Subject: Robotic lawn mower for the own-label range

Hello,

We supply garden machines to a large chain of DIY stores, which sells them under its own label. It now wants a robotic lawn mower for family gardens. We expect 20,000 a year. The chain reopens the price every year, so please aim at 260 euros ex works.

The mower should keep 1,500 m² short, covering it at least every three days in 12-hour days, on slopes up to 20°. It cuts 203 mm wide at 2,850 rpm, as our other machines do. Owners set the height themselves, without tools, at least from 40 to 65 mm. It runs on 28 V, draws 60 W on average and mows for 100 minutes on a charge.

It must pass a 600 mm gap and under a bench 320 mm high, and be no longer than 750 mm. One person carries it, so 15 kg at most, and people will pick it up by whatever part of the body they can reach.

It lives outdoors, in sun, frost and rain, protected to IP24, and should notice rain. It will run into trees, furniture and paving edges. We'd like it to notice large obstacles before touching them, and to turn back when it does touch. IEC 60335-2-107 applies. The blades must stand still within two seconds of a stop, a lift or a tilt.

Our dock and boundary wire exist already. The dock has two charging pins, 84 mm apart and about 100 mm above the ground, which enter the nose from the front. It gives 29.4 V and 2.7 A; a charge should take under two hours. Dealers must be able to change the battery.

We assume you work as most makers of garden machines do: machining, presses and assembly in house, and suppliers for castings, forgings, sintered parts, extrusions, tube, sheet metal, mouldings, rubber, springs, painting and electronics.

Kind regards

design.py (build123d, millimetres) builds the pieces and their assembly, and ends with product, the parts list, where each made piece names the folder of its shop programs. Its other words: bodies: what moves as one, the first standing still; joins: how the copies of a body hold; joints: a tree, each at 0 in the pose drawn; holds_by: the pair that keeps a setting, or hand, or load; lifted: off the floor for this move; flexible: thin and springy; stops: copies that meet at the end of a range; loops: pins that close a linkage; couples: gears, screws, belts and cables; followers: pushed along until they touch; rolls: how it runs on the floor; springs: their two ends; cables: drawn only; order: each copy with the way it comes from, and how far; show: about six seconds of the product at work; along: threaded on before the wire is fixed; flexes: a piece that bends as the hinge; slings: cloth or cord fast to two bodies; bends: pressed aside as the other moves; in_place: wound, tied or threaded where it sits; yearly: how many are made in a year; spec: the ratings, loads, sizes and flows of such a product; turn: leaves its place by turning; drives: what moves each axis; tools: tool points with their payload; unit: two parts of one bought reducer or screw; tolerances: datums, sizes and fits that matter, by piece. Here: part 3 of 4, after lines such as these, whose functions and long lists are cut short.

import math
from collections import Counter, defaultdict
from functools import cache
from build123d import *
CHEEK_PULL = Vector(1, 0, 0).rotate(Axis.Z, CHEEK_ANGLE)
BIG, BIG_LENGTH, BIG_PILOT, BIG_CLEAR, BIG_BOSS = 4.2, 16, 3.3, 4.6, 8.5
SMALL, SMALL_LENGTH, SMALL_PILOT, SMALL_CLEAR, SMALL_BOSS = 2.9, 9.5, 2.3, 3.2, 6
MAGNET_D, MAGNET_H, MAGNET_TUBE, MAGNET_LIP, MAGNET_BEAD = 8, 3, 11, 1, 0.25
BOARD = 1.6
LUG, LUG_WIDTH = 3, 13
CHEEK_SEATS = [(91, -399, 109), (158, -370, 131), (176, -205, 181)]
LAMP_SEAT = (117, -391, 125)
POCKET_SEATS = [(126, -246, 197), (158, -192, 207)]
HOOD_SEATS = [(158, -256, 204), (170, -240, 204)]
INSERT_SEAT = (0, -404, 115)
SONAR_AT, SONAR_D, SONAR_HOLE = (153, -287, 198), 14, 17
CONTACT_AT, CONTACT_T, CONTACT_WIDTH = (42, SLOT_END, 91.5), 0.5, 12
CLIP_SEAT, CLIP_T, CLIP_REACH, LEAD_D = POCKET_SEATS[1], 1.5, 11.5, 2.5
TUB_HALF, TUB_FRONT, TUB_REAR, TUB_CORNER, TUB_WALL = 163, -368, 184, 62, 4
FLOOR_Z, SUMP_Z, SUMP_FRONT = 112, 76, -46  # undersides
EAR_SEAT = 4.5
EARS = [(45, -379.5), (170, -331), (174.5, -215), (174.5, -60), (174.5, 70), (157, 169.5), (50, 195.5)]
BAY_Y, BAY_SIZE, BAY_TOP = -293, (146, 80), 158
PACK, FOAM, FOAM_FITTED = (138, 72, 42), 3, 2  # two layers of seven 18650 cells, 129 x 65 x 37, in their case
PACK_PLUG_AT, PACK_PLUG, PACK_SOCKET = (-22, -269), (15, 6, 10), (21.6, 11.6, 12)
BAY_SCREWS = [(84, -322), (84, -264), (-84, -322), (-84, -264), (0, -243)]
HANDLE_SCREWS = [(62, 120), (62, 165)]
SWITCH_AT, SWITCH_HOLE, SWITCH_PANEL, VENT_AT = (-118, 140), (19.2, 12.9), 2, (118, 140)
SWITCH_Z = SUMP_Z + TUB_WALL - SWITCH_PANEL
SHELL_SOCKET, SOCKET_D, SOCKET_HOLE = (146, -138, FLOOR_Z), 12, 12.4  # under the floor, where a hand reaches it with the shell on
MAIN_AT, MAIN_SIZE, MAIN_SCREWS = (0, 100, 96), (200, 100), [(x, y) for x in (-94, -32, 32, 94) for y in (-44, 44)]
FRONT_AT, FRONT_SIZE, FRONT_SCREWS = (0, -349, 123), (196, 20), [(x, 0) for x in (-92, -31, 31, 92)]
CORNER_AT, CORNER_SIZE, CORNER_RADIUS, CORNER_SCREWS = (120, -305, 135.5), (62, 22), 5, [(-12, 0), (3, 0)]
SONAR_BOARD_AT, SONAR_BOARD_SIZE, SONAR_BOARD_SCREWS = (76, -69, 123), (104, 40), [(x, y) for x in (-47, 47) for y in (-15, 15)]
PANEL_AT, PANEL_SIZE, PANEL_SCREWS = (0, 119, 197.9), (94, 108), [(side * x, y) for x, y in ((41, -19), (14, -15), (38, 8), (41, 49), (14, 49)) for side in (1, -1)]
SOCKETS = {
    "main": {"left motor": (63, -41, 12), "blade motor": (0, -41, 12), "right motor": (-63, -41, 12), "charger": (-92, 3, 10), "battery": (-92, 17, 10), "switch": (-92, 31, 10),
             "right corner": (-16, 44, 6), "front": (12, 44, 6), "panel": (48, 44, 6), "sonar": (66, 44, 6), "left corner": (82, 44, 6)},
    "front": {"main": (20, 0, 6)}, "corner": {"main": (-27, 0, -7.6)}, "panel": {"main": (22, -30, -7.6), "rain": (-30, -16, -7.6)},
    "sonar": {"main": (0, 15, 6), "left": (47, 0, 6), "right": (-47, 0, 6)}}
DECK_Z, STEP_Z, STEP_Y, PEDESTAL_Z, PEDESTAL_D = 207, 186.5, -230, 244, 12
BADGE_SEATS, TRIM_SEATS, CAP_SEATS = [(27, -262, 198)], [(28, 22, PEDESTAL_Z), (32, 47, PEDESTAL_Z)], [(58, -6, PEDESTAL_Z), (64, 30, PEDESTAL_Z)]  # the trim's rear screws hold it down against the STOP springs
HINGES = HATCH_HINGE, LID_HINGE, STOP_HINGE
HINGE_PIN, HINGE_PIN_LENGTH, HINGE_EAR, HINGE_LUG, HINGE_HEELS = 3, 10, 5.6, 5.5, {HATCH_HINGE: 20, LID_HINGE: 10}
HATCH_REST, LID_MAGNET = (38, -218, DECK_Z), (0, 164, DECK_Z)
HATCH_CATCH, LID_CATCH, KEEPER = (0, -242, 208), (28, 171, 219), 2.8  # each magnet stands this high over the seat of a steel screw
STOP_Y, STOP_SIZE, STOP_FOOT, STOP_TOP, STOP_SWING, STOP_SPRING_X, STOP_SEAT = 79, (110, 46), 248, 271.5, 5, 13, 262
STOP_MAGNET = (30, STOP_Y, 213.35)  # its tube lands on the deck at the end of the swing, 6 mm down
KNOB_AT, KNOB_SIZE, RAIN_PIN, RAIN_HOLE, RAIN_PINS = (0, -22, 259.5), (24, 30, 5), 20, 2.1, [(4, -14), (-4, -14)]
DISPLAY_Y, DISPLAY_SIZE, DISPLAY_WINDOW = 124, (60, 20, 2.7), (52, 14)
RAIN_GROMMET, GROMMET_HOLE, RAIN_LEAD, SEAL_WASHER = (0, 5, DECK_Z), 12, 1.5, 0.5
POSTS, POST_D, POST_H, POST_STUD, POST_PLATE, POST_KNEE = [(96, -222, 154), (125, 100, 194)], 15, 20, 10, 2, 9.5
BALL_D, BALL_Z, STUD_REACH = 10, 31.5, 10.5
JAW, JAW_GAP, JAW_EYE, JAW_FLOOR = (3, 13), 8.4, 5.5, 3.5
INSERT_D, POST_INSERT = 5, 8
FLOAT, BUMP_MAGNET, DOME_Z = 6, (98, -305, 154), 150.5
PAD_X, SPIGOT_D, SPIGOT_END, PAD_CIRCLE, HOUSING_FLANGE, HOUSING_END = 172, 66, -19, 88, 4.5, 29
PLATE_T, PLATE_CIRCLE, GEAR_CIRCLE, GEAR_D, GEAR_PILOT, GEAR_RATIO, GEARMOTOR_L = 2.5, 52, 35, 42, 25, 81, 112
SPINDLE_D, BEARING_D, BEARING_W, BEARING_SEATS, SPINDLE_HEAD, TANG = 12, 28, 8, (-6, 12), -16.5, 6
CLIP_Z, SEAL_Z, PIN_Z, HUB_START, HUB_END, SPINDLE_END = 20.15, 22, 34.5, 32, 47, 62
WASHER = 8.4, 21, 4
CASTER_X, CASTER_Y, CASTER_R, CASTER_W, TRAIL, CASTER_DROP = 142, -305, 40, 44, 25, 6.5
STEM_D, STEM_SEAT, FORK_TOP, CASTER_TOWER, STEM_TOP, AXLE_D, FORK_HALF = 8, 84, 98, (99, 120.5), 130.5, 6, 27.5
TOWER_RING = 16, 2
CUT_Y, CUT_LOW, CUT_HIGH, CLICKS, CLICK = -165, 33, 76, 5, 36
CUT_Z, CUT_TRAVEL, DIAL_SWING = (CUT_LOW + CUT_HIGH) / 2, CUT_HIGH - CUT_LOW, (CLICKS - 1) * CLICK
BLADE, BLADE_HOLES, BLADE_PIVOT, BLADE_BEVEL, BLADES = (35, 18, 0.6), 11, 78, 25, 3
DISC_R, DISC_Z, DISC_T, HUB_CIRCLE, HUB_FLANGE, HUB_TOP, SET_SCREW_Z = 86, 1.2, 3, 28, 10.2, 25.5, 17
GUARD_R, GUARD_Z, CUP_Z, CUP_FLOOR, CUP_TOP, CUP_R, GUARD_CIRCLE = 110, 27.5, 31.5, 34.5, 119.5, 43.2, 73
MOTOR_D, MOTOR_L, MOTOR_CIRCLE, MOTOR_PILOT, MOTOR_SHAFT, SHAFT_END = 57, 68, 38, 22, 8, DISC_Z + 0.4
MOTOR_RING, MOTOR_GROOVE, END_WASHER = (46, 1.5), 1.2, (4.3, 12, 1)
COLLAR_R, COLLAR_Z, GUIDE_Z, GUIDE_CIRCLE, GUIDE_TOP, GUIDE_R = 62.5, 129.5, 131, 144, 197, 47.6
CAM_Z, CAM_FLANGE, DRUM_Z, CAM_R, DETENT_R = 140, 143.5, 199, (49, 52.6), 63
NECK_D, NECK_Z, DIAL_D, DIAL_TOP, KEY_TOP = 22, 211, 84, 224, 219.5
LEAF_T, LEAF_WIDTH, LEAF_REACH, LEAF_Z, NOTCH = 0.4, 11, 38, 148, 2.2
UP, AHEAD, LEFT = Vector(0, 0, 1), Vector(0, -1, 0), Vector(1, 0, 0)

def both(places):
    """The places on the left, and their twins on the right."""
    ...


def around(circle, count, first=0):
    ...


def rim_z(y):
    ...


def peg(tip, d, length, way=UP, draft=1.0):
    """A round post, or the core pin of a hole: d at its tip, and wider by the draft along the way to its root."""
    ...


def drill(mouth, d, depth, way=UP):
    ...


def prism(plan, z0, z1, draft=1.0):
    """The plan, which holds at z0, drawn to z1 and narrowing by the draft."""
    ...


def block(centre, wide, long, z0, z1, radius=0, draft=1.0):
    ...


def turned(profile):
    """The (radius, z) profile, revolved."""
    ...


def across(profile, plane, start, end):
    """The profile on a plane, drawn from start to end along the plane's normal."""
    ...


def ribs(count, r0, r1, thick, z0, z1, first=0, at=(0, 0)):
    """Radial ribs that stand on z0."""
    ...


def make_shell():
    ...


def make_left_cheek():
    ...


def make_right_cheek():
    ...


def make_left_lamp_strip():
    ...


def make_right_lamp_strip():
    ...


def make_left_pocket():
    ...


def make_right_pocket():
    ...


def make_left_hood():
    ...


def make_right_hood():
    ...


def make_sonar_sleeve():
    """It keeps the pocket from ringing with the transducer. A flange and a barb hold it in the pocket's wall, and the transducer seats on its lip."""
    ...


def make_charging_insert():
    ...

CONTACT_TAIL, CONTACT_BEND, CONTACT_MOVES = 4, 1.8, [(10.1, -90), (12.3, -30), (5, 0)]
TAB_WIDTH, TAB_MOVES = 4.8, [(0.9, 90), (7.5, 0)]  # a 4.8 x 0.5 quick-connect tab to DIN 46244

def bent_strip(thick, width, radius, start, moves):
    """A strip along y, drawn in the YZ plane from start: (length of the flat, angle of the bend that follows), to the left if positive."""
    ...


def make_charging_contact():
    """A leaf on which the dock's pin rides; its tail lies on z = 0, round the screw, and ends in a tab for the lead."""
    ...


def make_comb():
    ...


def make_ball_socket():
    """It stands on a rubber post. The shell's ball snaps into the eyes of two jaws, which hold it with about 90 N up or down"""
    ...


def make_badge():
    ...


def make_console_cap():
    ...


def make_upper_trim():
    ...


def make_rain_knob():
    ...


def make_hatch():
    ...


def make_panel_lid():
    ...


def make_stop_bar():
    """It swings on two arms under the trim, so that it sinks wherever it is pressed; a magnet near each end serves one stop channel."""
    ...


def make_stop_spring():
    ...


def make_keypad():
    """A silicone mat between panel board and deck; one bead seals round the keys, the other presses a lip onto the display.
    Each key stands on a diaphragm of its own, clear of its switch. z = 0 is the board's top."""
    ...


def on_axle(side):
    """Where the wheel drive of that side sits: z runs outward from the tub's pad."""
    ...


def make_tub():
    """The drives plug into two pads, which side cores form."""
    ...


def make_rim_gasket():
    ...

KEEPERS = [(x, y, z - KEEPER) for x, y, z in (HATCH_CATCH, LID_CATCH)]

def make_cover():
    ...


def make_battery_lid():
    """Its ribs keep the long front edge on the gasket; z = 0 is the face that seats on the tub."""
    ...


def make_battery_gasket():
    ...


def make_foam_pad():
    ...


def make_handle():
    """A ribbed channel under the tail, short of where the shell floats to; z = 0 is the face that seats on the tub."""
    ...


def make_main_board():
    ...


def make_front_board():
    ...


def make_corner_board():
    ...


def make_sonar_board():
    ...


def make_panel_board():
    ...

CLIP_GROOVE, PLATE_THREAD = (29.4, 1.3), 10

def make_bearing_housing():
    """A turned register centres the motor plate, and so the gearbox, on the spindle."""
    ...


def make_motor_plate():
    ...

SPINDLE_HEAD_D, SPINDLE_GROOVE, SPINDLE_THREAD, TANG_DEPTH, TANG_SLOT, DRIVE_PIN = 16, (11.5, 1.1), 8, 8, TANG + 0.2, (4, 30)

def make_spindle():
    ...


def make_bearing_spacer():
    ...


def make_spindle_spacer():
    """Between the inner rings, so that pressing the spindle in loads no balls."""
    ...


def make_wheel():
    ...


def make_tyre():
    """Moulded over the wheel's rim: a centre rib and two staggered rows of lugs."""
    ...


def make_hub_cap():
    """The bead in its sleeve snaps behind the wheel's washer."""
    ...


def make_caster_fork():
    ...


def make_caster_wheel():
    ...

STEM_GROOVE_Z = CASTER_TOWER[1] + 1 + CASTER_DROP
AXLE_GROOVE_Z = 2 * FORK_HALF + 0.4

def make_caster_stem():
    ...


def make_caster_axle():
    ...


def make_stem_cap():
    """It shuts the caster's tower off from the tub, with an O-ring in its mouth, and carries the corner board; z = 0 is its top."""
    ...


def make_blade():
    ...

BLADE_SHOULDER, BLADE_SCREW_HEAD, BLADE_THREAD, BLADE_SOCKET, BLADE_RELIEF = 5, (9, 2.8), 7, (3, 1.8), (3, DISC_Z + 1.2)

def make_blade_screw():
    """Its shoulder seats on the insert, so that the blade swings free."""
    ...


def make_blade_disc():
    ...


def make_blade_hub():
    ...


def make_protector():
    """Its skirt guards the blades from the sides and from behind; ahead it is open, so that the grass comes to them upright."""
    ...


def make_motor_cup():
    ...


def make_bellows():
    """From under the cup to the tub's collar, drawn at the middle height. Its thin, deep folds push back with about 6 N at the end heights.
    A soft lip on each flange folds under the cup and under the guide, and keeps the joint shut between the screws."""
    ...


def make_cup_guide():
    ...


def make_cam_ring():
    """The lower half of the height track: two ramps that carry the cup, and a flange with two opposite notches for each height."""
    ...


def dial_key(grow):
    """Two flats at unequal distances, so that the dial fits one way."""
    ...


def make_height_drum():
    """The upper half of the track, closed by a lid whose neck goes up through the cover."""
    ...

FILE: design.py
def make_height_dial():
    foot, r, roof = DECK_Z + 1.5, DIAL_D / 2, DIAL_TOP - 2.4
    with BuildPart() as dial:
        add(turned([(r - 2.3, foot), (r, foot), (r - 0.5, DIAL_TOP - 1), (r - 1.5, DIAL_TOP), (0, DIAL_TOP), (0, roof), (11.3, roof), (11.5, NECK_Z + 0.3), (13.3, NECK_Z + 0.3), (13.5, roof), (r - 2.8, roof)]))
        add(block((0, 0.5), 26, 12.6, NECK_Z + 0.8, roof + 0.5, draft=-1) & drill((0, 0, NECK_Z), 25, 12))
        add([*ribs(16, r - 1.5, r + 1.5, 2.6, foot, DIAL_TOP - 2), block((0, r - 9), 2, 14, DIAL_TOP - 1, DIAL_TOP + 1.2)])
        add([prism(dial_key(0.1), NECK_Z, KEY_TOP, 0.5), peg((0, 0, DIAL_TOP - 2), 6.8, 2, draft=5), drill((0, 0, KEY_TOP), SMALL_CLEAR, 3)], mode=Mode.SUBTRACT)
    return dial.part


LEAF_TAIL, LEAF_ROOT, LEAF_SLOPE, LEAF_BEND, LEAF_TIP = 4.3, 5, 5, 2.4, 3


def leaf_moves():
    """From the tail: the flat under the screw, the sloping arm, the flank down into the notch, and the tip."""
    half, nose, lean = math.sqrt(0.5), LEAF_BEND + LEAF_T, math.radians(LEAF_SLOPE)
    run = LEAF_REACH - LEAF_ROOT - (LEAF_BEND + nose) * half
    drop = LEAF_Z - CAM_FLANGE + NOTCH - nose * half - LEAF_BEND * (1 - half)
    arm = (run - drop) / (math.cos(lean) - math.sin(lean))
    return [(LEAF_TAIL + LEAF_ROOT, -LEAF_SLOPE), (arm, LEAF_SLOPE - 45), ((run - arm * math.cos(lean)) / half, 90), (LEAF_TIP, 0)]


def make_detent_spring():
    with BuildPart() as leaf:
        add(bent_strip(LEAF_T, LEAF_WIDTH, LEAF_BEND, (-LEAF_TAIL, 0), leaf_moves()))
        Cylinder(SMALL_CLEAR / 2, 2, mode=Mode.SUBTRACT)
    return leaf.part


# ---------------------------------------------------------------- bought parts
def ring(inner, outer, high, start=0):
    return turned([(inner / 2, start), (outer / 2, start), (outer / 2, start + high), (inner / 2, start + high)])


def make_tapping_screw(d, length):
    r, head, high = d / 2, d * 0.95, d * 0.83
    with BuildPart() as screw:
        add(turned([(0, -length), (d / 10, -length), (r, 0.8 * d - length), (r, 0), (head, 0), (head, high * 0.55), (head * 0.65, high), (0, high)]))
        add([block((0, 0), *size, high, high * 0.4, draft=0) for size in ((d, d / 5), (d / 5, d))], mode=Mode.SUBTRACT)
    return screw.part


def make_button_screw(length):
    with BuildPart() as screw:
        add(turned([(0, -length), (1.55, -length), (2, 0.48 - length), (2, 0), (3.8, 0), (3.8, 0.33), (3.45, 0.88), (1.55, 2.2), (0, 2.2)]))
        with BuildSketch(Plane.XY.offset(2.2)):
            RegularPolygon(1.25, 6, major_radius=False)
        extrude(amount=-1.3, mode=Mode.SUBTRACT)
    return screw.part


def make_rod(d, length, lead_in):
    return turned([(0, 0), (d / 2 - lead_in, 0), (d / 2, lead_in), (d / 2, length - lead_in), (d / 2 - lead_in, length), (0, length)])


def make_set_screw():
    return turned([(0, -6), (1.55, -6), (2, -5.52), (2, 0), (1, 0), (1, -2.3), (0, -2.3)])


def make_lock_nut():
    with BuildPart() as nut:
        with BuildSketch():
            RegularPolygon(6.5, 6, major_radius=False)
        extrude(amount=6.8)
        add(turned([(0, 6.8), (6.1, 6.8), (5.2, 9.2), (0, 9.2)]))
        add(drill((0, 0, 0), SPINDLE_THREAD, 10), mode=Mode.SUBTRACT)
    return nut.part


def make_clip(inner, outer, thick, gap):
    with BuildPart() as clip:
        add(ring(inner, outer, thick))
        add(block((outer / 2, 0), outer, gap, 0, thick, draft=0), mode=Mode.SUBTRACT)
    return clip.part


def make_o_ring(bore, cord):
    return Solid.make_torus((bore + cord) / 2, cord / 2)


def make_lip_seal(shaft, outer, high):
    r, big = shaft / 2, outer / 2
    return turned([(r, 0.8), (r + 1, 0), (r + 1.6, high - 1.2), (big - 1.2, high - 1.2), (big - 1.2, 0), (big, 0), (big, high), (r + 0.4, high)])


def make_flanged_bush():
    return turned([(STEM_D / 2 + 0.02, 1), (7.5, 1), (7.5, 0), (5, 0), (5, -7), (STEM_D / 2 + 0.02, -7)])


def make_post_stud():
    """The buffer's lower plate."""
    return turned([(0, -POST_STUD), (2, -POST_STUD), (2, 0), (POST_D / 2, 0), (POST_D / 2, POST_PLATE), (0, POST_PLATE)])


def make_shell_post():
    """The buffer's rubber, which bends when the shell is bumped, with the threaded plate on top."""
    return turned([(0, POST_PLATE), (POST_D / 2, POST_PLATE), (POST_D / 2, POST_H), (2, POST_H), (2, POST_H - 5.5), (0, POST_H - 5.5)])


def make_lead_clip():
    """A P-clip round the shell's two leads; z = 0 is the face that seats."""
    with BuildPart() as clip:
        add([block((0, -3), 10, 16, -CLIP_T, 0, 2, draft=0), drill((-5, -CLIP_REACH, -LEAD_D - CLIP_T), 2 * (LEAD_D + CLIP_T) - 0.2, 10, LEFT)])
        add([drill((0, 0, 0), BIG_CLEAR, CLIP_T, -UP), drill((-5, -CLIP_REACH, -LEAD_D - CLIP_T), 2 * LEAD_D + 0.1, 10, LEFT)], mode=Mode.SUBTRACT)
    return clip.part


TAB_AT, TERMINAL_L = (0, -CONTACT_TAIL - TAB_MOVES[0][0] - CONTACT_BEND - CONTACT_T / 2, CONTACT_BEND + CONTACT_T + 1), 14


def make_tab_terminal():
    return block((0, 0), 5.8, 2, 0, 7, draft=0) + drill((0, 0, 7), 3.2, TERMINAL_L - 7) - block((0, 0), TAB_WIDTH, CONTACT_T - 0.05, 0, 6.8, draft=0)


def make_pin_terminal():
    """z = 0 is the end of the pin that it grips."""
    return drill((0, 0, 6), 3.2, TERMINAL_L, -UP) - drill((0, 0, 0), 2, 6)


def make_ball_stud():
    with BuildPart() as stud:
        Sphere(BALL_D / 2)
        add(turned([(0, 0), (3, 0), (3, STUD_REACH), (BIG / 2, STUD_REACH), (BIG / 2, STUD_REACH + 10), (0.5, STUD_REACH + 12), (0, STUD_REACH + 12)]))
        with BuildSketch(Plane.XY.offset(STUD_REACH)):
            RegularPolygon(5, 6, major_radius=False)
        extrude(amount=-2.5)
    return stud.part


def make_bung(tight):
    """The body of grommet and vent, a little tight in its hole; z = 0 is the outer face of the wall that it grips."""
    r = GROMMET_HOLE / 2
    return turned([(0, 2), (r + 2.5, 2), (r + 2.5, 0), (r + tight, 0), (r + tight, -TUB_WALL), (r + 1.5, -TUB_WALL), (r, -TUB_WALL - 2), (0, -TUB_WALL - 2)])


def make_grommet():
    return make_bung(0.6) - [drill((side * RAIN_LEAD, 0, 2), RAIN_LEAD, 10, -UP) for side in (1, -1)]


def make_vent():
    """A membrane shuts its bore."""
    return make_bung(0.3) - [drill((0, 0, 0), 6, 10, -UP), drill((0, 0, 1), 6, 1)]


def hexagon(across_flats, z0, z1):
    with BuildPart() as body:
        with BuildSketch(Plane.XY.offset(z0)):
            RegularPolygon(across_flats / 2, 6, major_radius=False)
        extrude(amount=z1 - z0)
    return body.part.solid()


SOCKET_NUT, SOCKET_THREAD, SOCKET_TAIL, PLUG_FOOT, PLUG_ELBOW, GLAND_X = 3, 13, -14, 5, (-30, 24), 2.6


def make_shell_socket():
    """M12 x 1 to IEC 61076-2-101; its flange seals under the wall, whose outer face is z = 0."""
    r = SOCKET_D / 2
    return turned([(0, SOCKET_TAIL), (5.5, SOCKET_TAIL), (5.5, -TUB_WALL - 3), (8.5, -TUB_WALL - 3), (8.5, -TUB_WALL), (r, -TUB_WALL), (r, SOCKET_THREAD), (0, SOCKET_THREAD)])


def make_socket_nut():
    return hexagon(15, 0, SOCKET_NUT) - drill((0, 0, 0), SOCKET_D, SOCKET_NUT)


def make_shell_plug():
    """Its elbow has a gland for each of two leads."""
    reach, high = PLUG_ELBOW
    with BuildPart() as plug:
        add([drill((0, 0, PLUG_FOOT), 15, 11), drill((0, 0, PLUG_FOOT + 11), 13, high - PLUG_FOOT - 4), drill((0, 0, high), 11, -reach - 3, AHEAD)])
        add([drill((x, reach, high), 4.4, 4, -AHEAD) for x in (-GLAND_X, GLAND_X)])
        add(drill((0, 0, PLUG_FOOT), SOCKET_D, SOCKET_THREAD - PLUG_FOOT), mode=Mode.SUBTRACT)
    return plug.part


def make_battery_socket():
    """It snaps into the roof of the bay, whose underside is z = 0; the pack plugs in as it is pushed home."""
    wide, long, high = PACK_SOCKET
    barb = across([(long / 2 - 1, TUB_WALL + 0.05), (long / 2 + 0.7, TUB_WALL + 0.05), (long / 2 - 0.1, TUB_WALL + 4), (long / 2 - 1, TUB_WALL + 4)], Plane.YZ, -3, 3)
    with BuildPart() as body:
        add([block((0, 0), wide, long, 0, high, 3.8, draft=0), block((0, 0), wide + 3.4, long + 3, 0, -1.2, 3, draft=0), barb, barb.rotate(Axis.Z, 180)])
        add(block((0, 0), PACK_PLUG[0] + 0.4, PACK_PLUG[1] + 0.4, -1.2, PACK_PLUG[2] - 1, 1, draft=0), mode=Mode.SUBTRACT)
    return body.part


def make_main_switch():
    wing = across([(9.1, -10), (9.5, -10), (10.2, -SWITCH_PANEL), (9.6, -SWITCH_PANEL)], Plane.XZ, -2.5, 2.5)
    with BuildPart() as switch:
        add([block((0, 0), 21, 15, 0, 2, draft=0), block((0, 0), 19, 12.7, 0, -11, draft=0), block((0, 0), 7.8, 4.8, -11, -17.1, draft=0), across([(-8.3, 2), (8.3, 2), (8.3, 5.1), (-8.3, 3)], Plane.XZ, -5, 5)])
        add([block(at, 2.4, 6, -1, -9.5, draft=0) for at in both([(9.5, 0)])], mode=Mode.SUBTRACT)
        add([wing, wing.rotate(Axis.Z, 180)])
    return switch.part


def make_sonar():
    return turned([(0, -6), (SONAR_D / 2 - 1, -6), (SONAR_D / 2 - 1, 0), (SONAR_D / 2, 0), (SONAR_D / 2, 9), (SONAR_D / 2 - 0.6, 9.6), (0, 9.6)])


def make_display():
    return block((0, 0), *DISPLAY_SIZE[:2], 0, DISPLAY_SIZE[2], draft=0)


def make_battery():
    with BuildPart() as pack:
        add(block((0, 0), *PACK[:2], 0, PACK[2], 4, draft=0))
        fillet(pack.edges().group_by(Axis.Z)[-1], 2)
        add(block((PACK_PLUG_AT[0], PACK_PLUG_AT[1] - BAY_Y), *PACK_PLUG[:2], PACK[2], PACK[2] + PACK_PLUG[2], 1.2, draft=0))
        chamfer(pack.edges().group_by(Axis.Z)[-1], 1)
    return pack.part


def make_gearmotor_case():
    """Gearbox, motor and Hall cap; z = 0 is the mounting face."""
    r, end = GEAR_D / 2, -GEARMOTOR_L
    with BuildPart() as case:
        add(turned([(5.05, 2), (GEAR_PILOT / 2, 2), (GEAR_PILOT / 2, 0), (r, 0), (r, -48), (r - 0.6, -48), (r - 0.6, -51), (r, -51), (r, end + 10), (r - 1, end + 10), (r - 1, end), (0, end), (0, end + 3), (2.55, end + 3),
                    (2.55, end + 12), (12.3, end + 12), (12.3, -55), (2.55, -55), (2.55, -46), (15.2, -46), (15.2, -11), (5.05, -11)]))
        add([drill((x, y, 0), 4, 8, -UP) for x, y in around(GEAR_CIRCLE, 4)], mode=Mode.SUBTRACT)
    return case.part


def make_gearmotor_output():
    reach = SPINDLE_HEAD - SPIGOT_END + PLATE_T
    with BuildPart() as output:
        add(turned([(0, -45), (14.8, -45), (14.8, -11.2), (5, -11.2), (5, reach + TANG_DEPTH - 0.5), (0, reach + TANG_DEPTH - 0.5)]))
        add([block((0, side * (TANG / 2 + 3)), 12, 6, reach - 0.5, 20, draft=0) for side in (1, -1)], mode=Mode.SUBTRACT)
        chamfer(output.edges().group_by(Axis.Z)[-1], 0.6)
    return output.part


def make_gearmotor_rotor():
    end = -GEARMOTOR_L
    return turned([(0, end + 3.2), (2.5, end + 3.2), (2.5, end + 12.2), (12, end + 12.2), (12, -55.2), (2.5, -55.2), (2.5, -45.5), (0, -45.5)])


def make_blade_motor_stator():
    r, top = MOTOR_D / 2, CUP_FLOOR + MOTOR_L
    with BuildPart() as stator:
        add(turned([(4.05, CUP_FLOOR - 2), (MOTOR_PILOT / 2, CUP_FLOOR - 2), (MOTOR_PILOT / 2, CUP_FLOOR), (r, CUP_FLOOR), (r, top - 2), (r - 2, top), (0, top), (0, top - 3), (4.05, top - 3), (4.05, top - 13), (16.4, top - 13),
                    (16.4, CUP_FLOOR + 10), (4.05, CUP_FLOOR + 10)]))
        add([drill((x, y, CUP_FLOOR), 4, 8) for x, y in around(MOTOR_CIRCLE, 4)], mode=Mode.SUBTRACT)
    return stator.part


def make_blade_motor_rotor():
    """Its shaft has a flat for the hub's set screw, and a tapped end for the washer that the hub hangs on."""
    r, top = MOTOR_SHAFT / 2, CUP_FLOOR + MOTOR_L
    with BuildPart() as rotor:
        add(turned([(0, SHAFT_END), (r, SHAFT_END), (r, CUP_FLOOR + 10.2), (16, CUP_FLOOR + 10.2), (16, top - 13.2), (r, top - 13.2), (r, top - 3.2), (0, top - 3.2)]))
        add([block((r + 1.5, 0), 4, 10, SHAFT_END, HUB_TOP - 1, draft=0), drill((0, 0, SHAFT_END), 4, 10)], mode=Mode.SUBTRACT)
    return rotor.part


# ---------------------------------------------------------------- places
DOWN, FLIP = -UP, Rot(180, 0, 0)
SIDES = (1, -1)
CUTTER, DRUM_AXIS = Pos(0, CUT_Y, CUT_Z), Pos(0, CUT_Y, 0)
PIVOTS = [CUTTER * Rot(0, 0, 360 * k / BLADES) * Pos(BLADE_PIVOT, 0, 0) for k in range(BLADES)]
CASTERS = [Pos(x, y, 0) for x, y in both([(CASTER_X, CASTER_Y)])]
FACING_REAR, FACING_AHEAD, FACING_LEFT = Rot(-90, 0, 0), Rot(90, 0, 0), Rot(0, 90, 0)
CONTACTS = [Pos(at) * Rot(0, 180, 0) * FACING_REAR for at in both([CONTACT_AT])]
UNDER_FLOOR = [Pos(at) * Rot(0, 180, 0) for at in both([SHELL_SOCKET])]
RAIN_TIPS = [(x, y, KNOB_AT[2] + KNOB_SIZE[2] - RAIN_PIN) for x, y in RAIN_PINS]


def turn_for(side):
    return Rot(0, 0, 90 - 90 * side)

def from_below(seats, through):
    """Screws that go up into bosses, through something so thick."""
    return [Pos(x, y, z - through) * FLIP for x, y, z in seats]


def on_board(at, screws, side=1):
    return [Pos(side * (at[0] + x), at[1] + y, at[2] + BOARD) for x, y in screws]


def on_axles(*places):
    return [on_axle(side) * place for side in SIDES for place in places]


# Each kind of screw by where it goes; the order of assembly and the bodies refer to these names.
BIG_SCREWS = {
    "guide": [Pos(x, CUT_Y + y, GUIDE_Z + 3) for x, y in around(GUIDE_CIRCLE, 4, 45)],
    "drive": on_axles(*[Pos(x, y, HOUSING_FLANGE) for x, y in around(PAD_CIRCLE, 4, 45)]),
    "cover": [Pos(x, y, rim_z(y) + EAR_SEAT) for x, y in both(EARS)],
    "handle": from_below([(x, y, SUMP_Z) for x, y in both(HANDLE_SCREWS)], TUB_WALL),
    "battery": from_below([(x, y, FLOOR_Z) for x, y in BAY_SCREWS], TUB_WALL),
    "protector": from_below([(x, CUT_Y + y, CUT_Z + GUARD_Z) for x, y in around(GUARD_CIRCLE, 4, 45)], 0),
    "pocket": from_below(both(POCKET_SEATS[:1]), LUG) + from_below(both([CLIP_SEAT]), LUG + CLIP_T),
    "cheek": from_below(both(CHEEK_SEATS[1:]), LUG),
    "comb": from_below(both(CHEEK_SEATS[:1]), 2 * LUG),
    "insert": from_below([INSERT_SEAT], LUG),
}
SMALL_SCREWS = {
    "main board": on_board(MAIN_AT, MAIN_SCREWS),
    "front board": on_board(FRONT_AT, FRONT_SCREWS),
    "sonar board": on_board(SONAR_BOARD_AT, SONAR_BOARD_SCREWS),
    "corner board": [place for side in SIDES for place in on_board(CORNER_AT, CORNER_SCREWS, side)],
    "panel board": from_below([(x, PANEL_AT[1] + y, PANEL_AT[2]) for x, y in PANEL_SCREWS], 0),
    "detent": [Pos(x, CUT_Y + y, LEAF_Z + LEAF_T) for x, y in both([(DETENT_R, LEAF_REACH)])],
    "console": from_below(both(TRIM_SEATS + CAP_SEATS + BADGE_SEATS), LUG + SEAL_WASHER),
    "keeper": [Pos(at) for at in KEEPERS],
    "dial": [Pos(0, CUT_Y, DIAL_TOP - 2)],
    "hood": from_below(both(HOOD_SEATS), LUG),
    "lamp": from_below(both([LAMP_SEAT]), LUG),
    "contact": [Pos(x, y + CONTACT_T, z) * FACING_REAR for x, y, z in both([CONTACT_AT])],
}
MOTOR_SCREWS = {
    "gearmotor": on_axles(*[Pos(x, y, SPIGOT_END) for x, y in around(GEAR_CIRCLE, 4)]),
    "plate": on_axles(*[Pos(x, y, SPIGOT_END - PLATE_T) * FLIP for x, y in around(PLATE_CIRCLE, 4, 45)]),
    "blade motor": from_below([(x, CUT_Y + y, CUT_Z + CUP_Z) for x, y in around(MOTOR_CIRCLE, 4)], 0),
    "disc": from_below([(x, CUT_Y + y, CUT_Z + DISC_Z) for x, y in around(HUB_CIRCLE, 3, 60)], 0),
    "shaft end": from_below([(0, CUT_Y, CUT_Z + SHAFT_END)], END_WASHER[2]),
    "ball socket": [Pos(x, y, z + POST_H + JAW_FLOOR) for x, y, z in both(POSTS)],
}

if __name__ == "__main__":
    big_screw, small_screw, motor_screw = make_tapping_screw(BIG, BIG_LENGTH), make_tapping_screw(SMALL, SMALL_LENGTH), make_button_screw(8)
    post, stud, sleeve, sonar, contact, magnet = make_shell_post(), make_ball_stud(), make_sonar_sleeve(), make_sonar(), make_charging_contact(), make_rod(MAGNET_D, MAGNET_H, 0.2)
    hinge_pin, rain_pin, stop_spring, foam = make_rod(HINGE_PIN, HINGE_PIN_LENGTH, 0.3), make_rod(2, RAIN_PIN, 0.2), make_stop_spring(), make_foam_pad()
    shell_socket, socket_nut, shell_plug, seal_washer, tower_ring = make_shell_socket(), make_socket_nut(), make_shell_plug(), ring(SMALL, 6, SEAL_WASHER), make_o_ring(*TOWER_RING)
    ball_socket, post_insert, lead_clip, tab_terminal, pin_terminal = make_ball_socket(), ring(4, INSERT_D, POST_INSERT, -POST_INSERT), make_lead_clip(), make_tab_terminal(), make_pin_terminal()
    housing, plate, spindle, spacer, wheel, tyre, hub_cap = make_bearing_housing(), make_motor_plate(), make_spindle(), make_bearing_spacer(), make_wheel(), make_tyre(), make_hub_cap()
    gear_case, gear_output, gear_rotor = make_gearmotor_case(), make_gearmotor_output(), make_gearmotor_rotor()
    inner_ring, outer_ring, oil_seal, pad_ring = ring(SPINDLE_D, 17.1, BEARING_W), ring(17.7, BEARING_D, BEARING_W), make_lip_seal(SPINDLE_D, BEARING_D, 7), make_o_ring(SPIGOT_D, 2)
    shaft_clip, bore_clip, drive_pin = make_clip(SPINDLE_GROOVE[0], 15, 1, 2), make_clip(24.4, CLIP_GROOVE[0] - 0.1, 1.2, 7), make_rod(*DRIVE_PIN, 0.4)
    washer, nut, inner_spacer, post_stud = ring(*WASHER), make_lock_nut(), make_spindle_spacer(), make_post_stud()
    fork, caster_wheel, stem, axle, bush, stem_cap, corner_board = make_caster_fork(), make_caster_wheel(), make_caster_stem(), make_caster_axle(), make_flanged_bush(), make_stem_cap(), make_corner_board()
    stem_clip, axle_clip, stem_magnet = make_clip(7, 14, 0.9, 5.8), make_clip(5, 11, 0.7, 4.1), make_rod(6, 2, 0.2)
    blade, blade_screw, nut_insert, leaf = make_blade(), make_blade_screw(), ring(4, 5, 6, -6), make_detent_spring()
    gear_face, axles = Pos(0, 0, SPIGOT_END - PLATE_T), [place * Pos(-FORK_HALF, TRAIL, CASTER_R) * FACING_LEFT for place in CASTERS]
    assembly = Compound(children=[
        Location() * make_tub(),  # Tub-1
        Location() * make_rim_gasket(),  # Rim gasket-1
        Location() * make_cover(),  # Cover-1
        Pos(0, 0, SUMP_Z) * make_handle(),  # Handle-1
        Pos(*SWITCH_AT, SWITCH_Z) * FLIP * make_main_switch(),  # Main switch-1
        Pos(*VENT_AT, SUMP_Z) * FLIP * make_vent(),  # Vent-1
        Pos(RAIN_GROMMET) * make_grommet(),  # Grommet-1
        *[place * shell_socket for place in UNDER_FLOOR],  # Shell socket
        *[place * socket_nut for place in UNDER_FLOOR],  # Socket nut
        *[place * shell_plug for place in UNDER_FLOOR],  # Shell plug
        *[place * Pos(0, 0, -SEAL_WASHER) * seal_washer for place in SMALL_SCREWS["console"]],  # Sealing washer
        Pos(*PACK_PLUG_AT, BAY_TOP) * make_battery_socket(),  # Battery socket-1
        Pos(0, BAY_Y, FLOOR_Z + FOAM_FITTED) * make_battery(),  # Battery-1
        *[Pos(0, BAY_Y, z) * foam for z in (FLOOR_Z, BAY_TOP - FOAM)],  # Foam pad
        Pos(0, BAY_Y, FLOOR_Z) * make_battery_lid(),  # Battery lid-1
        Pos(0, BAY_Y, FLOOR_Z) * make_battery_gasket(),  # Battery gasket-1
        Pos(MAIN_AT) * make_main_board(),  # Main board-1
        Pos(FRONT_AT) * make_front_board(),  # Front board-1
        Pos(SONAR_BOARD_AT) * make_sonar_board(),  # Sonar board-1
        *[Pos(side * CORNER_AT[0], *CORNER_AT[1:]) * turn_for(side) * corner_board for side in SIDES],  # Corner board
        Pos(PANEL_AT) * make_panel_board(),  # Panel board-1
        Pos(0, 0, PANEL_AT[2] + BOARD) * make_keypad(),  # Keypad-1
        Pos(0, DISPLAY_Y, PANEL_AT[2] + BOARD) * make_display(),  # Display-1
        Location() * make_badge(),  # Badge plate-1
        Location() * make_hatch(),  # Hatch-1
        Location() * make_console_cap(),  # Console cap-1
        Location() * make_upper_trim(),  # Upper trim-1
        Pos(KNOB_AT) * make_rain_knob(),  # Rain sensor knob-1
        *[Pos(at) * rain_pin for at in RAIN_TIPS],  # Rain contact
        *[Pos(at) * pin_terminal for at in RAIN_TIPS],  # Rain terminal
        Location() * make_stop_bar(),  # Stop button-1
        *[Pos(x, y, PEDESTAL_Z) * stop_spring for x, y in both([(STOP_SPRING_X, STOP_Y)])],  # Stop spring
        Location() * make_panel_lid(),  # Panel lid-1
        *[Pos(side * (x + HINGE_EAR), y, z) * Rot(0, -90 * side, 0) * hinge_pin for x, y, z in HINGES for side in SIDES],  # Hinge pin
        *[Pos(at) * magnet for at in [*both([BUMP_MAGNET, STOP_MAGNET]), LID_MAGNET, LID_CATCH, HATCH_CATCH]],  # Magnet
        *[Pos(at) * post for at in both(POSTS)],  # Shell post
        *[Pos(at) * post_stud for at in both(POSTS)],  # Post stud
        *[Pos(at) * post_insert for at in both(POSTS)],  # Post insert
        *[Pos(x, y, z + POST_H) * ball_socket for x, y, z in both(POSTS)],  # Ball socket
        *[Pos(x, y, z + BALL_Z) * stud for x, y, z in both(POSTS)],  # Ball stud
        Location() * make_shell(),  # Shell-1
        Location() * make_left_cheek(),  # Left cheek-1
        Location() * make_right_cheek(),  # Right cheek-1
        Location() * make_left_lamp_strip(),  # Left smoked strip-1
        Location() * make_right_lamp_strip(),  # Right smoked strip-1
        Location() * make_left_pocket(),  # Left sensor pocket-1
        Location() * make_right_pocket(),  # Right sensor pocket-1
        Location() * make_left_hood(),  # Left sensor hood-1
        Location() * make_right_hood(),  # Right sensor hood-1
        *[Pos(x, y + 9, z) * FACING_AHEAD * sleeve for x, y, z in both([SONAR_AT])],  # Sensor sleeve
        *[Pos(x, y + 9, z) * FACING_AHEAD * sonar for x, y, z in both([SONAR_AT])],  # Ultrasonic sensor
        Location() * make_charging_insert(),  # Charging insert-1
        *[place * contact for place in CONTACTS],  # Charging contact
        *[place * Pos(TAB_AT) * tab_terminal for place in CONTACTS],  # Charging terminal
        *[Pos(side * CLIP_SEAT[0], CLIP_SEAT[1], CLIP_SEAT[2] - LUG) * Rot(0, 0, -90 * side) * lead_clip for side in SIDES],  # Lead clip
        Location() * make_comb(),  # Comb-1
        *[place * housing for place in on_axles(Location())],  # Bearing housing
        *[place * pad_ring for place in on_axles(Pos(0, 0, -0.8))],  # Housing O-ring
        *[place * plate for place in on_axles(gear_face)],  # Motor plate
        *[place * gear_case for place in on_axles(gear_face)],  # Gearmotor case
        *[place * gear_output for place in on_axles(gear_face)],  # Gearmotor output
        *[place * gear_rotor for place in on_axles(gear_face)],  # Gearmotor rotor
        *[place * spindle for place in on_axles(Location())],  # Spindle
        *[place * inner_ring for place in on_axles(*[Pos(0, 0, z) for z in BEARING_SEATS])],  # Bearing inner ring
        *[place * outer_ring for place in on_axles(*[Pos(0, 0, z) for z in BEARING_SEATS])],  # Bearing outer ring
        *[place * spacer for place in on_axles(Pos(0, 0, BEARING_SEATS[0] + BEARING_W))],  # Bearing spacer
        *[place * inner_spacer for place in on_axles(Pos(0, 0, BEARING_SEATS[0] + BEARING_W))],  # Spindle spacer
        *[place * shaft_clip for place in on_axles(Pos(0, 0, CLIP_Z + 0.05))],  # Spindle circlip
        *[place * bore_clip for place in on_axles(Pos(0, 0, CLIP_Z + 0.05))],  # Housing circlip
        *[place * oil_seal for place in on_axles(Pos(0, 0, SEAL_Z))],  # Spindle seal
        *[place * drive_pin for place in on_axles(Pos(-DRIVE_PIN[1] / 2, 0, PIN_Z) * FACING_LEFT)],  # Drive pin
        *[place * wheel for place in on_axles(Location())],  # Wheel
        *[place * tyre for place in on_axles(Location())],  # Tyre
        *[place * washer for place in on_axles(Pos(0, 0, HUB_END))],  # Wheel washer
        *[place * nut for place in on_axles(Pos(0, 0, HUB_END + WASHER[2]))],  # Wheel nut
        *[place * hub_cap for place in on_axles(Location())],  # Hub cap
        *[place * seat * bush for place in CASTERS for seat in (Pos(0, 0, CASTER_TOWER[0]) * FLIP, Pos(0, 0, CASTER_TOWER[1]))],  # Stem bush
        *[place * Pos(0, 0, STEM_SEAT) * fork for place in CASTERS],  # Caster fork
        *[place * Pos(0, 0, STEM_SEAT) * stem for place in CASTERS],  # Caster stem
        *[place * Pos(0, 0, STEM_GROOVE_Z) * stem_clip for place in CASTERS],  # Stem clip
        *[place * Pos(0, 0, STEM_TOP) * stem_magnet for place in CASTERS],  # Stem magnet
        *[place * Pos(0, 0, CORNER_AT[2]) * turn_for(side) * stem_cap for place, side in zip(CASTERS, SIDES)],  # Stem cap
        *[place * Pos(0, 0, FLOOR_Z + TUB_WALL + TOWER_RING[1] / 2) * tower_ring for place in CASTERS],  # Tower O-ring
        *[place * Pos(0, 0, FORK_HALF) * caster_wheel for place in axles],  # Caster wheel
        *[place * axle for place in axles],  # Caster axle
        *[place * Pos(0, 0, AXLE_GROOVE_Z) * axle_clip for place in axles],  # Axle clip
        DRUM_AXIS * make_cup_guide(),  # Cup guide-1
        DRUM_AXIS * make_cam_ring(),  # Cam ring-1
        DRUM_AXIS * make_height_drum(),  # Height drum-1
        DRUM_AXIS * Pos(0, 0, NECK_Z - 1.3) * make_o_ring(NECK_D, 2),  # Neck O-ring-1
        DRUM_AXIS * make_height_dial(),  # Height dial-1
        *[Pos(x, CUT_Y + y, LEAF_Z) * Rot(0, 0, 180) * leaf for x, y in both([(DETENT_R, LEAF_REACH)])],  # Detent spring
        CUTTER * make_motor_cup(),  # Motor cup-1
        CUTTER * make_bellows(),  # Bellows-1
        CUTTER * make_protector(),  # Protector-1
        CUTTER * Pos(0, 0, CUP_FLOOR - 6) * make_lip_seal(MOTOR_SHAFT, 16, 4),  # Motor seal-1
        CUTTER * Pos(0, 0, CUP_FLOOR - MOTOR_GROOVE / 2) * make_o_ring(*MOTOR_RING),  # Motor O-ring-1
        CUTTER * make_blade_motor_stator(),  # Blade motor stator-1
        CUTTER * make_blade_motor_rotor(),  # Blade motor rotor-1
        CUTTER * make_blade_hub(),  # Blade hub-1
        CUTTER * Pos(MOTOR_SHAFT / 2 + 5.5, 0, SET_SCREW_Z) * FACING_LEFT * make_set_screw(),  # Hub set screw, thread lock-1
        CUTTER * Pos(0, 0, SHAFT_END - END_WASHER[2]) * ring(*END_WASHER),  # Hub washer-1
        CUTTER * make_blade_disc(),  # Blade disc-1
        *[place * Pos(0, 0, DISC_Z) * FLIP * nut_insert for place in PIVOTS],  # Disc insert
        *[place * blade for place in PIVOTS],  # Blade
        *[place * blade_screw for place in PIVOTS],  # Blade screw, thread lock
        *[place * big_screw for places in BIG_SCREWS.values() for place in places],  # Housing screw
        *[place * small_screw for places in SMALL_SCREWS.values() for place in places],  # Small screw
        *[place * motor_screw for places in MOTOR_SCREWS.values() for place in places],  # Motor screw, thread lock
    ])


MOTOR_SCREW, BLADE_SCREW, SET_SCREW = "Motor screw, thread lock", "Blade screw, thread lock", "Hub set screw, thread lock"


def screws(kind, *groups):
    """The names of the screws of those groups."""
    table = {"Housing screw": BIG_SCREWS, "Small screw": SMALL_SCREWS, MOTOR_SCREW: MOTOR_SCREWS}[kind]
    where = [group for group, places in table.items() for _ in places]
    return [f"{kind}-{k}" for k, group in enumerate(where, 1) if group in groups]


def copies(name, *numbers):
    return [f"{name}-{k}" for k in numbers]


def each(k, *names):
    return [f"{name}-{k}" for name in names]


def put(what, way, travel):
    return {"put": [what] if isinstance(what, str) else what, "from": list(way), "travel": travel}


def made(name, material, finish, **more):
    return {name: {"folder": name.split(",")[0].lower().replace(" ", "_"), "material": material, "finish": finish, **more}}


def handed(side, *points):
    return [(side * x, y, z) for x, y, z in points]


def socket(board, name, beside=(0, 0), side=1):
    """Where a lead leaves its plug."""
    x, y, z = Vector({"main": MAIN_AT, "front": FRONT_AT, "corner": CORNER_AT, "panel": PANEL_AT, "sonar": SONAR_BOARD_AT}[board]) + Vector(SOCKETS[board][name]) + Vector(*beside, BOARD)
    return side * x, y, z


def shell_lead(beside, outside=False):
    """Where a lead leaves the left shell socket, or its plug."""
    return tuple(Vector(SHELL_SOCKET) + (Vector(beside * GLAND_X, PLUG_ELBOW[0], -PLUG_ELBOW[1]) if outside else Vector(beside * GLAND_X, 0, -SOCKET_TAIL)))


def down_to_plug(beside):
    """A lead's way through the shell's left clip, and in a slack bow round the tub's rim to the plug."""
    x, y, z = Vector(CLIP_SEAT) + Vector(beside * LEAD_D / 2 - CLIP_REACH, 0, -LUG - CLIP_T - LEAD_D)
    return [(x, y - 11, z), (x, y, z), (x, y + 11, z), (162, -163 - 2 * beside, 192), (186 + 2 * beside, -163, 172), (193 + 2 * beside, -183, 134), (181 + 2 * beside, -206 + beside, 102),
            (156 + 2 * beside, -196 + 2 * beside, 90), shell_lead(beside, outside=True)]


def over(name, height):
    """The last bow of a lead, above its socket on the main board."""
    x, y, _ = socket("main", name)
    return [(x, y - 30, height)]


def lead(d, finish, points, start, end=DOWN, carried=("chassis", 0)):
    """A cable through the points; carried: the body that takes the first few of them along."""
    ways = [Vector(start), *[(Vector(b) - Vector(a)).normalized() + (Vector(c) - Vector(b)).normalized() for a, b, c in zip(points, points[1:], points[2:])], end]
    return {"d": d, "finish": finish, "through": [[carried[0] if k < carried[1] else "chassis", list(at), list(way.normalized())] for k, (at, way) in enumerate(zip(points, ways))]}


def board_cable(points, start):
    """A flat cable to a board, as its two halves side by side: supply and signals out, ground and signals back."""
    path = [Vector(at) for at in (points[0], *points, points[-1])]
    aside = [(ahead - behind).cross(UP).normalized() for behind, ahead in zip(path, path[2:])]
    return [lead(2, GREY_LEAD, [at + way * side for at, way in zip(path[1:], aside)], start) for side in SIDES]


def m4(mouths, way, depth):
    return [{"male": False, "d": 4, "pitch": 0.7, "from": list(at), "to": list(Vector(at) + way * depth)} for at in mouths]


def m12(male, start, end):
    return [{"male": male, "d": SOCKET_D, "pitch": 1, "from": [0, 0, start], "to": [0, 0, end]}]


GREY, BLACK, ORANGE, SILVER, RUBBER, GREY_LEAD = "#3e3f41 plastic", "#1c1c1e plastic", "#f4601e plastic", "#d5d7da paint", "black rubber", "light grey plastic"
GEARMOTOR = f"brushless motor 42 mm, 24 V 30 W, with planetary gearbox {GEAR_RATIO}:1 and Hall sensors as encoder"
BLADE_MOTOR = "brushless motor 57 mm, 24 V 70 W 3000 rpm, with Hall sensors as encoder"
BUFFER = f"rubber-metal buffer {POST_D} x {POST_H}, 65 Shore A, stud M4 x {POST_STUD} and thread M4"
HANDS = {1: "left", 2: "right"}
BALLS, POST_LEAN = [[x, y, z + BALL_Z] for x, y, z in both(POSTS)], round(math.degrees(math.asin(FLOAT / (BALL_Z - POST_KNEE))), 1)


def drive_steps(k):
    """One wheel drive, built on the bench."""
    out, half = LEFT * SIDES[k - 1], slice(4 * k - 4, 4 * k)
    return {"group": f"{HANDS[k]} drive", "steps": [
        {"put": each(k, "Bearing housing")},
        put(each(2 * k - 1, "Bearing outer ring", "Bearing inner ring"), out, 40), put(each(k, "Bearing spacer", "Spindle spacer"), out, 30),
        put(each(2 * k, "Bearing outer ring", "Bearing inner ring"), out, 20),
        put(each(k, "Housing circlip"), out, 12), put(each(k, "Spindle"), -out, 85), put(each(k, "Spindle circlip"), out, 45), put(each(k, "Spindle seal"), out, 42), put(each(k, "Drive pin"), UP, 35),
        {"group": f"{HANDS[k]} motor", "steps": [{"put": each(k, "Gearmotor case", "Gearmotor output", "Gearmotor rotor")}, put(each(k, "Motor plate"), out, 20), put(screws(MOTOR_SCREW, "gearmotor")[half], out, 12)]},
        put(f"@{HANDS[k]} motor", -out, 20), put(screws(MOTOR_SCREW, "plate")[half], -out, 12), put(each(k, "Housing O-ring"), -out, 140)]}


def caster_steps(k):
    # The fork isn't slid on, but moulded round the stem's knurl
    return {"group": f"{HANDS[k]} caster", "steps": [{"put": each(k, "Caster stem")}, put(each(k, "Caster fork"), UP, 50), put(each(k, "Caster wheel"), DOWN, 70), put(each(k, "Caster axle"), -LEFT, 65),
                                                       put(each(k, "Axle clip"), UP, 10), put(each(k, "Stem magnet"), UP, 5)]}


def eye_steps(k):
    hand = HANDS[k].title()
    return {"group": f"{HANDS[k]} eye", "steps": [{"put": [f"{hand} sensor pocket-1"]}, put(each(k, "Sensor sleeve"), AHEAD, 12), put(each(k, "Ultrasonic sensor"), AHEAD, 18)]}


def cheek_way(k):
    return Vector(CHEEK_PULL.X * SIDES[k - 1], CHEEK_PULL.Y, 0)


product = {
    "name": "Robotic lawn mower, 28 V, 203 mm cut",
    "yearly": 20000,
    "pieces": {
        **made("Shell", "PP", GREY), **made("Charging insert", "ASA", "#2c2c2e plastic"), **made("Comb", "PP", ORANGE),
        **made("Left cheek", "ASA", ORANGE), **made("Right cheek", "ASA", ORANGE),
        **made("Left smoked strip", "PC", "#7d8185 plastic"), **made("Right smoked strip", "PC", "#7d8185 plastic"),
        **made("Left sensor pocket", "ASA", "#2c2c2e plastic"), **made("Right sensor pocket", "ASA", "#2c2c2e plastic"),
        **made("Left sensor hood", "ABS", SILVER), **made("Right sensor hood", "ABS", SILVER), **made("Sensor sleeve", "silicone", RUBBER),
        **made("Charging contact", "phosphor bronze", "nickel", flexible=True), **made("Ball socket", "acetal (POM)", BLACK),
        **made("Badge plate", "ABS", SILVER), **made("Upper trim", "ABS", SILVER), **made("Hatch", "ASA", GREY), **made("Console cap", "ASA", GREY), **made("Panel lid", "ASA", GREY),
        **made("Rain sensor knob", "ASA", GREY), **made("Stop button", "ASA", "#e8202e plastic"), **made("Stop spring", "stainless steel 304", "stainless steel"), **made("Keypad", "silicone", "light grey rubber"),
        **made("Tub", "PP-GF30", BLACK), **made("Cover", "PP-GF30", "#2c2c2e plastic"), **made("Rim gasket", "silicone", "white rubber"), **made("Handle", "PP-GF30", BLACK),
        **made("Battery lid", "PP-GF30", BLACK), **made("Battery gasket", "silicone", "white rubber"), **made("Foam pad", "foam", "dark grey foam"),
        **made("Main board", "FR4", "green"), **made("Front board", "FR4", "green"), **made("Corner board", "FR4", "green"), **made("Panel board", "FR4", "green"), **made("Sonar board", "FR4", "green"),
        **made("Bearing housing", "aluminium A380", "aluminium", threads=m4([(x, y, SPIGOT_END) for x, y in around(PLATE_CIRCLE, 4, 45)], UP, PLATE_THREAD)),
        **made("Motor plate", "galvanised steel DX51D", "zinc steel"), **made("Bearing spacer", "aluminium 6063-T6", "aluminium"), **made("Spindle", "stainless steel 303", "stainless steel"),
        **made("Spindle spacer", "aluminium 6063-T6", "aluminium"),
        **made("Wheel", "PP-GF30", "#47484a plastic"), **made("Tyre", "TPE", RUBBER), **made("Hub cap", "PP", GREY),
        **made("Caster fork", "PA6-GF30", BLACK), **made("Caster wheel", "PP", "#2c2c2e plastic"), **made("Caster stem", "stainless steel 304", "stainless steel"),
        **made("Caster axle", "stainless steel 304", "stainless steel"), **made("Stem cap", "PP-GF30", BLACK),
        **made("Cup guide", "PP-GF30", BLACK), **made("Cam ring", "acetal (POM)", "white plastic"), **made("Height drum", "acetal (POM)", BLACK), **made("Height dial", "ABS", ORANGE),
        **made("Detent spring", "stainless spring steel 301", "stainless steel", flexible=True), **made("Motor cup", "PP-GF30", BLACK), **made("Bellows", "rubber EPDM", RUBBER), **made("Protector", "PP", BLACK),
        **made("Blade hub", "aluminium 6061-T6", "aluminium"), **made("Blade disc", "PA6-GF30", BLACK), **made("Blade", "stainless steel 420", "stainless steel"),
        **made(BLADE_SCREW, "stainless steel 304", "stainless steel", threads=[{"male": True, "d": 4, "pitch": 0.7, "from": [0, 0, BLADE_RELIEF[1]], "to": [0, 0, DISC_Z + BLADE_THREAD]}]),
        "Gearmotor case": {"bought": GEARMOTOR, "material": "steel", "finish": "zinc steel", "grams": 640, "threads": m4([(x, y, 0) for x, y in around(GEAR_CIRCLE, 4)], DOWN, 8)},
        "Gearmotor output": {"bought": GEARMOTOR, "material": "steel", "finish": "steel", "grams": 150},
        "Gearmotor rotor": {"bought": GEARMOTOR, "material": "steel", "finish": "dark steel", "grams": 110},
        "Blade motor stator": {"bought": BLADE_MOTOR, "material": "steel", "finish": "aluminium", "grams": 560, "threads": m4([(x, y, CUP_FLOOR) for x, y in around(MOTOR_CIRCLE, 4)], UP, 8)},
        "Blade motor rotor": {"bought": BLADE_MOTOR, "material": "steel", "finish": "steel", "grams": 240, "threads": m4([(0, 0, SHAFT_END)], UP, 10)},
        "Battery": {"bought": "lithium-ion battery pack 7S2P, 28 V 4 Ah (101 Wh), with protection board, thermistor and plug", "material": "PC-ABS V0", "finish": "#27406e plastic", "grams": 880},
        "Main switch": {"bought": "sealed rocker switch 30 V 16 A, 19 x 13 cut-out in a 2 mm panel", "material": "PA6", "finish": BLACK, "grams": 8},
        "Display": {"bought": "LCD module 132 x 32 dots with cover glass, 3.3 V, SPI", "material": "glass", "finish": "#8fa08a plastic", "grams": 9},
        "Ultrasonic sensor": {"bought": "closed ultrasonic transducer 14 mm, 58 kHz, 120 Vpp, with screened lead", "material": "aluminium", "finish": "#3e3f41 paint", "grams": 6},
        "Vent": {"bought": "snap-in membrane vent 12 mm", "material": "rubber EPDM", "finish": RUBBER, "grams": 2},
        "Grommet": {"bought": "sealing grommet 12 mm, moulded on two leads of 1.5 mm", "material": "rubber EPDM", "finish": RUBBER, "grams": 1},
        "Battery socket": {"bought": "snap-in battery socket, 3 poles, 15 A, with lead", "material": "PA6", "finish": BLACK, "grams": 7},
        "Shell socket": {"bought": "M12 panel socket, 5 poles, 4 A, IP67, with leads", "material": "brass", "finish": "nickel", "grams": 16, "threads": m12(True, 0, SOCKET_THREAD)},
        "Socket nut": {"bought": "panel nut M12 x 1", "material": "brass", "finish": "nickel", "grams": 2, "threads": m12(False, 0, SOCKET_NUT)},
        "Shell plug": {"bought": "M12 angled duo plug, 5 poles, 4 A, IP67, with glands for two leads of 2.5 mm", "material": "PA6", "finish": BLACK, "grams": 18, "threads": m12(False, PLUG_FOOT, SOCKET_THREAD)},
        "Sealing washer": {"bought": "sealing washer 2.9 x 6 x 0.5", "material": "PA6", "finish": "white plastic", "grams": 0.02},
        "Shell post": {"bought": BUFFER, "material": "rubber EPDM", "finish": RUBBER, "grams": 6, "threads": m4([(0, 0, POST_H)], DOWN, 5.5)},
        "Post stud": {"bought": BUFFER, "material": "steel", "finish": "zinc steel", "grams": 3.5, "threads": [{"male": True, "d": 4, "pitch": 0.7, "from": [0, 0, 0], "to": [0, 0, -POST_STUD]}]},
        "Lead clip": {"bought": "P-clip 5 mm", "material": "PA6", "finish": BLACK, "grams": 0.6},
        "Charging terminal": {"bought": "crimp receptacle 4.8 x 0.5, DIN 46247, tinned", "material": "phosphor bronze", "finish": "nickel", "grams": 0.5},
        "Rain terminal": {"bought": "crimp socket for a 2 mm pin, tinned", "material": "phosphor bronze", "finish": "nickel", "grams": 0.3},
        "Hub washer": {"bought": "large washer ISO 7093 4.3 x 12 x 1", "material": "stainless steel", "finish": "stainless steel", "grams": 0.8},
        "Drive pin": {"bought": "hardened dowel pin ISO 8734 4 m6 x 30, stainless C1", "material": "stainless steel", "finish": "stainless steel", "grams": 3},
        "Ball stud": {"bought": "ball stud 10 mm with thread-forming shank 4.2 x 12", "material": "stainless steel", "finish": "stainless steel", "grams": 8,
                      "threads": [{"male": True, "d": BIG, "pitch": -1.4, "from": [0, 0, STUD_REACH], "to": [0, 0, STUD_REACH + 12]}]},
        "Stem bush": {"bought": "flanged plain bush 8 x 10 x 8", "material": "acetal (POM)", "finish": "#c9c2a0 plastic", "grams": 0.5},
        "Spindle seal": {"bought": "radial shaft seal 12 x 28 x 7", "material": "rubber NBR", "finish": RUBBER, "grams": 5},
        "Motor seal": {"bought": "radial shaft seal 8 x 16 x 4", "material": "rubber NBR", "finish": RUBBER, "grams": 1},
        "Spindle circlip": {"bought": "circlip DIN 471 12 x 1", "material": "spring steel", "finish": "blackened steel", "grams": 0.5, "flexible": True},
        "Housing circlip": {"bought": "circlip DIN 472 28 x 1.2", "material": "spring steel", "finish": "blackened steel", "grams": 1.8, "flexible": True},
        "Hinge pin": {"bought": "half-knurled pin 3 x 10", "material": "stainless steel", "finish": "stainless steel", "grams": 0.5},
        "Wheel washer": {"bought": "heavy washer DIN 7349 8.4 x 21 x 4", "material": "steel", "finish": "zinc steel", "grams": 9},
        **{f"Bearing {name} ring": {"bought": "ball bearing 6001-2RS, 12 x 28 x 8", "material": "steel", "finish": "steel", "grams": grams} for name, grams in (("inner", 8), ("outer", 14))},
        "Housing O-ring": {"bought": f"ORING {SPIGOT_D}x2"}, "Neck O-ring": {"bought": f"ORING {NECK_D}x2"},
        **{name: {"bought": f"ORING {bore}x{cord}"} for name, (bore, cord) in (("Tower O-ring", TOWER_RING), ("Motor O-ring", MOTOR_RING))},
        "Rain contact": {"bought": "ISO2338 2x20", "finish": "stainless steel"},
        "Wheel nut": {"bought": "ISO7040 M8"}, "Stem clip": {"bought": "DIN6799 7", "finish": "stainless steel"}, "Axle clip": {"bought": "DIN6799 5", "finish": "stainless steel"},
        "Magnet": {"bought": "MAGNET 8x3"}, "Stem magnet": {"bought": "MAGNET 6x2"}, "Disc insert": {"bought": "INSERT M4x6"}, "Post insert": {"bought": f"INSERT M4x{POST_INSERT}"},
        SET_SCREW: {"bought": "ISO4026 M4x6", "finish": "stainless steel"},
        "Housing screw": {"bought": f"TAPPING {BIG}x{BIG_LENGTH}"}, "Small screw": {"bought": f"TAPPING {SMALL}x{SMALL_LENGTH}"}, MOTOR_SCREW: {"bought": "ISO7380 M4x8", "finish": "stainless steel"},
    },

    "bodies": {
        "chassis": ["Tub-1"],
        **{f"{hand} wheel": [*each(k, "Wheel", "Tyre", "Hub cap", "Wheel nut", "Wheel washer", "Drive pin", "Spindle", "Spindle spacer", "Spindle circlip", "Gearmotor output"), *copies("Bearing inner ring", 2 * k - 1, 2 * k)]
           for k, hand in HANDS.items()},
        **{f"{hand} rotor": each(k, "Gearmotor rotor") for k, hand in HANDS.items()},
        **{f"{hand} fork": each(k, "Caster fork", "Caster stem", "Stem clip", "Stem magnet", "Caster axle", "Axle clip") for k, hand in HANDS.items()},
        **{f"{hand} caster": each(k, "Caster wheel") for k, hand in HANDS.items()},
        "dial": [*each(1, "Height dial", "Height drum", "Cam ring"), *screws("Small screw", "dial")],
        "cutter": [*each(1, "Motor cup", "Protector", "Motor seal", "Motor O-ring", "Blade motor stator"), *screws("Housing screw", "protector"), *screws(MOTOR_SCREW, "blade motor")],
        "disc": [*each(1, "Blade disc", "Blade hub", SET_SCREW, "Hub washer", "Blade motor rotor"), *copies("Disc insert", 1, 2, 3), *copies(BLADE_SCREW, 1, 2, 3), *screws(MOTOR_SCREW, "disc", "shaft end")],
        **{f"blade {k}": each(k, "Blade") for k in (1, 2, 3)},
        "shell": [*each(1, "Shell", "Charging insert", "Comb", *[f"{hand} {name}" for hand in ("Left", "Right") for name in ("cheek", "smoked strip", "sensor pocket", "sensor hood")]),
                  *[copy for k in HANDS for copy in each(k, "Sensor sleeve", "Ultrasonic sensor", "Charging contact", "Charging terminal", "Lead clip", "Magnet")], *copies("Ball stud", 1, 2, 3, 4),
                  *screws("Housing screw", "pocket", "cheek", "comb", "insert"), *screws("Small screw", "hood", "lamp", "contact")],
        **{f"post {k}": [*each(k, "Shell post", "Ball socket"), screw] for k, screw in enumerate(screws(MOTOR_SCREW, "ball socket"), 1)},
        "hatch": ["Hatch-1", "Magnet-7"], "panel lid": ["Panel lid-1", "Magnet-5", "Magnet-6"], "stop button": ["Stop button-1", "Magnet-3", "Magnet-4"],
    },
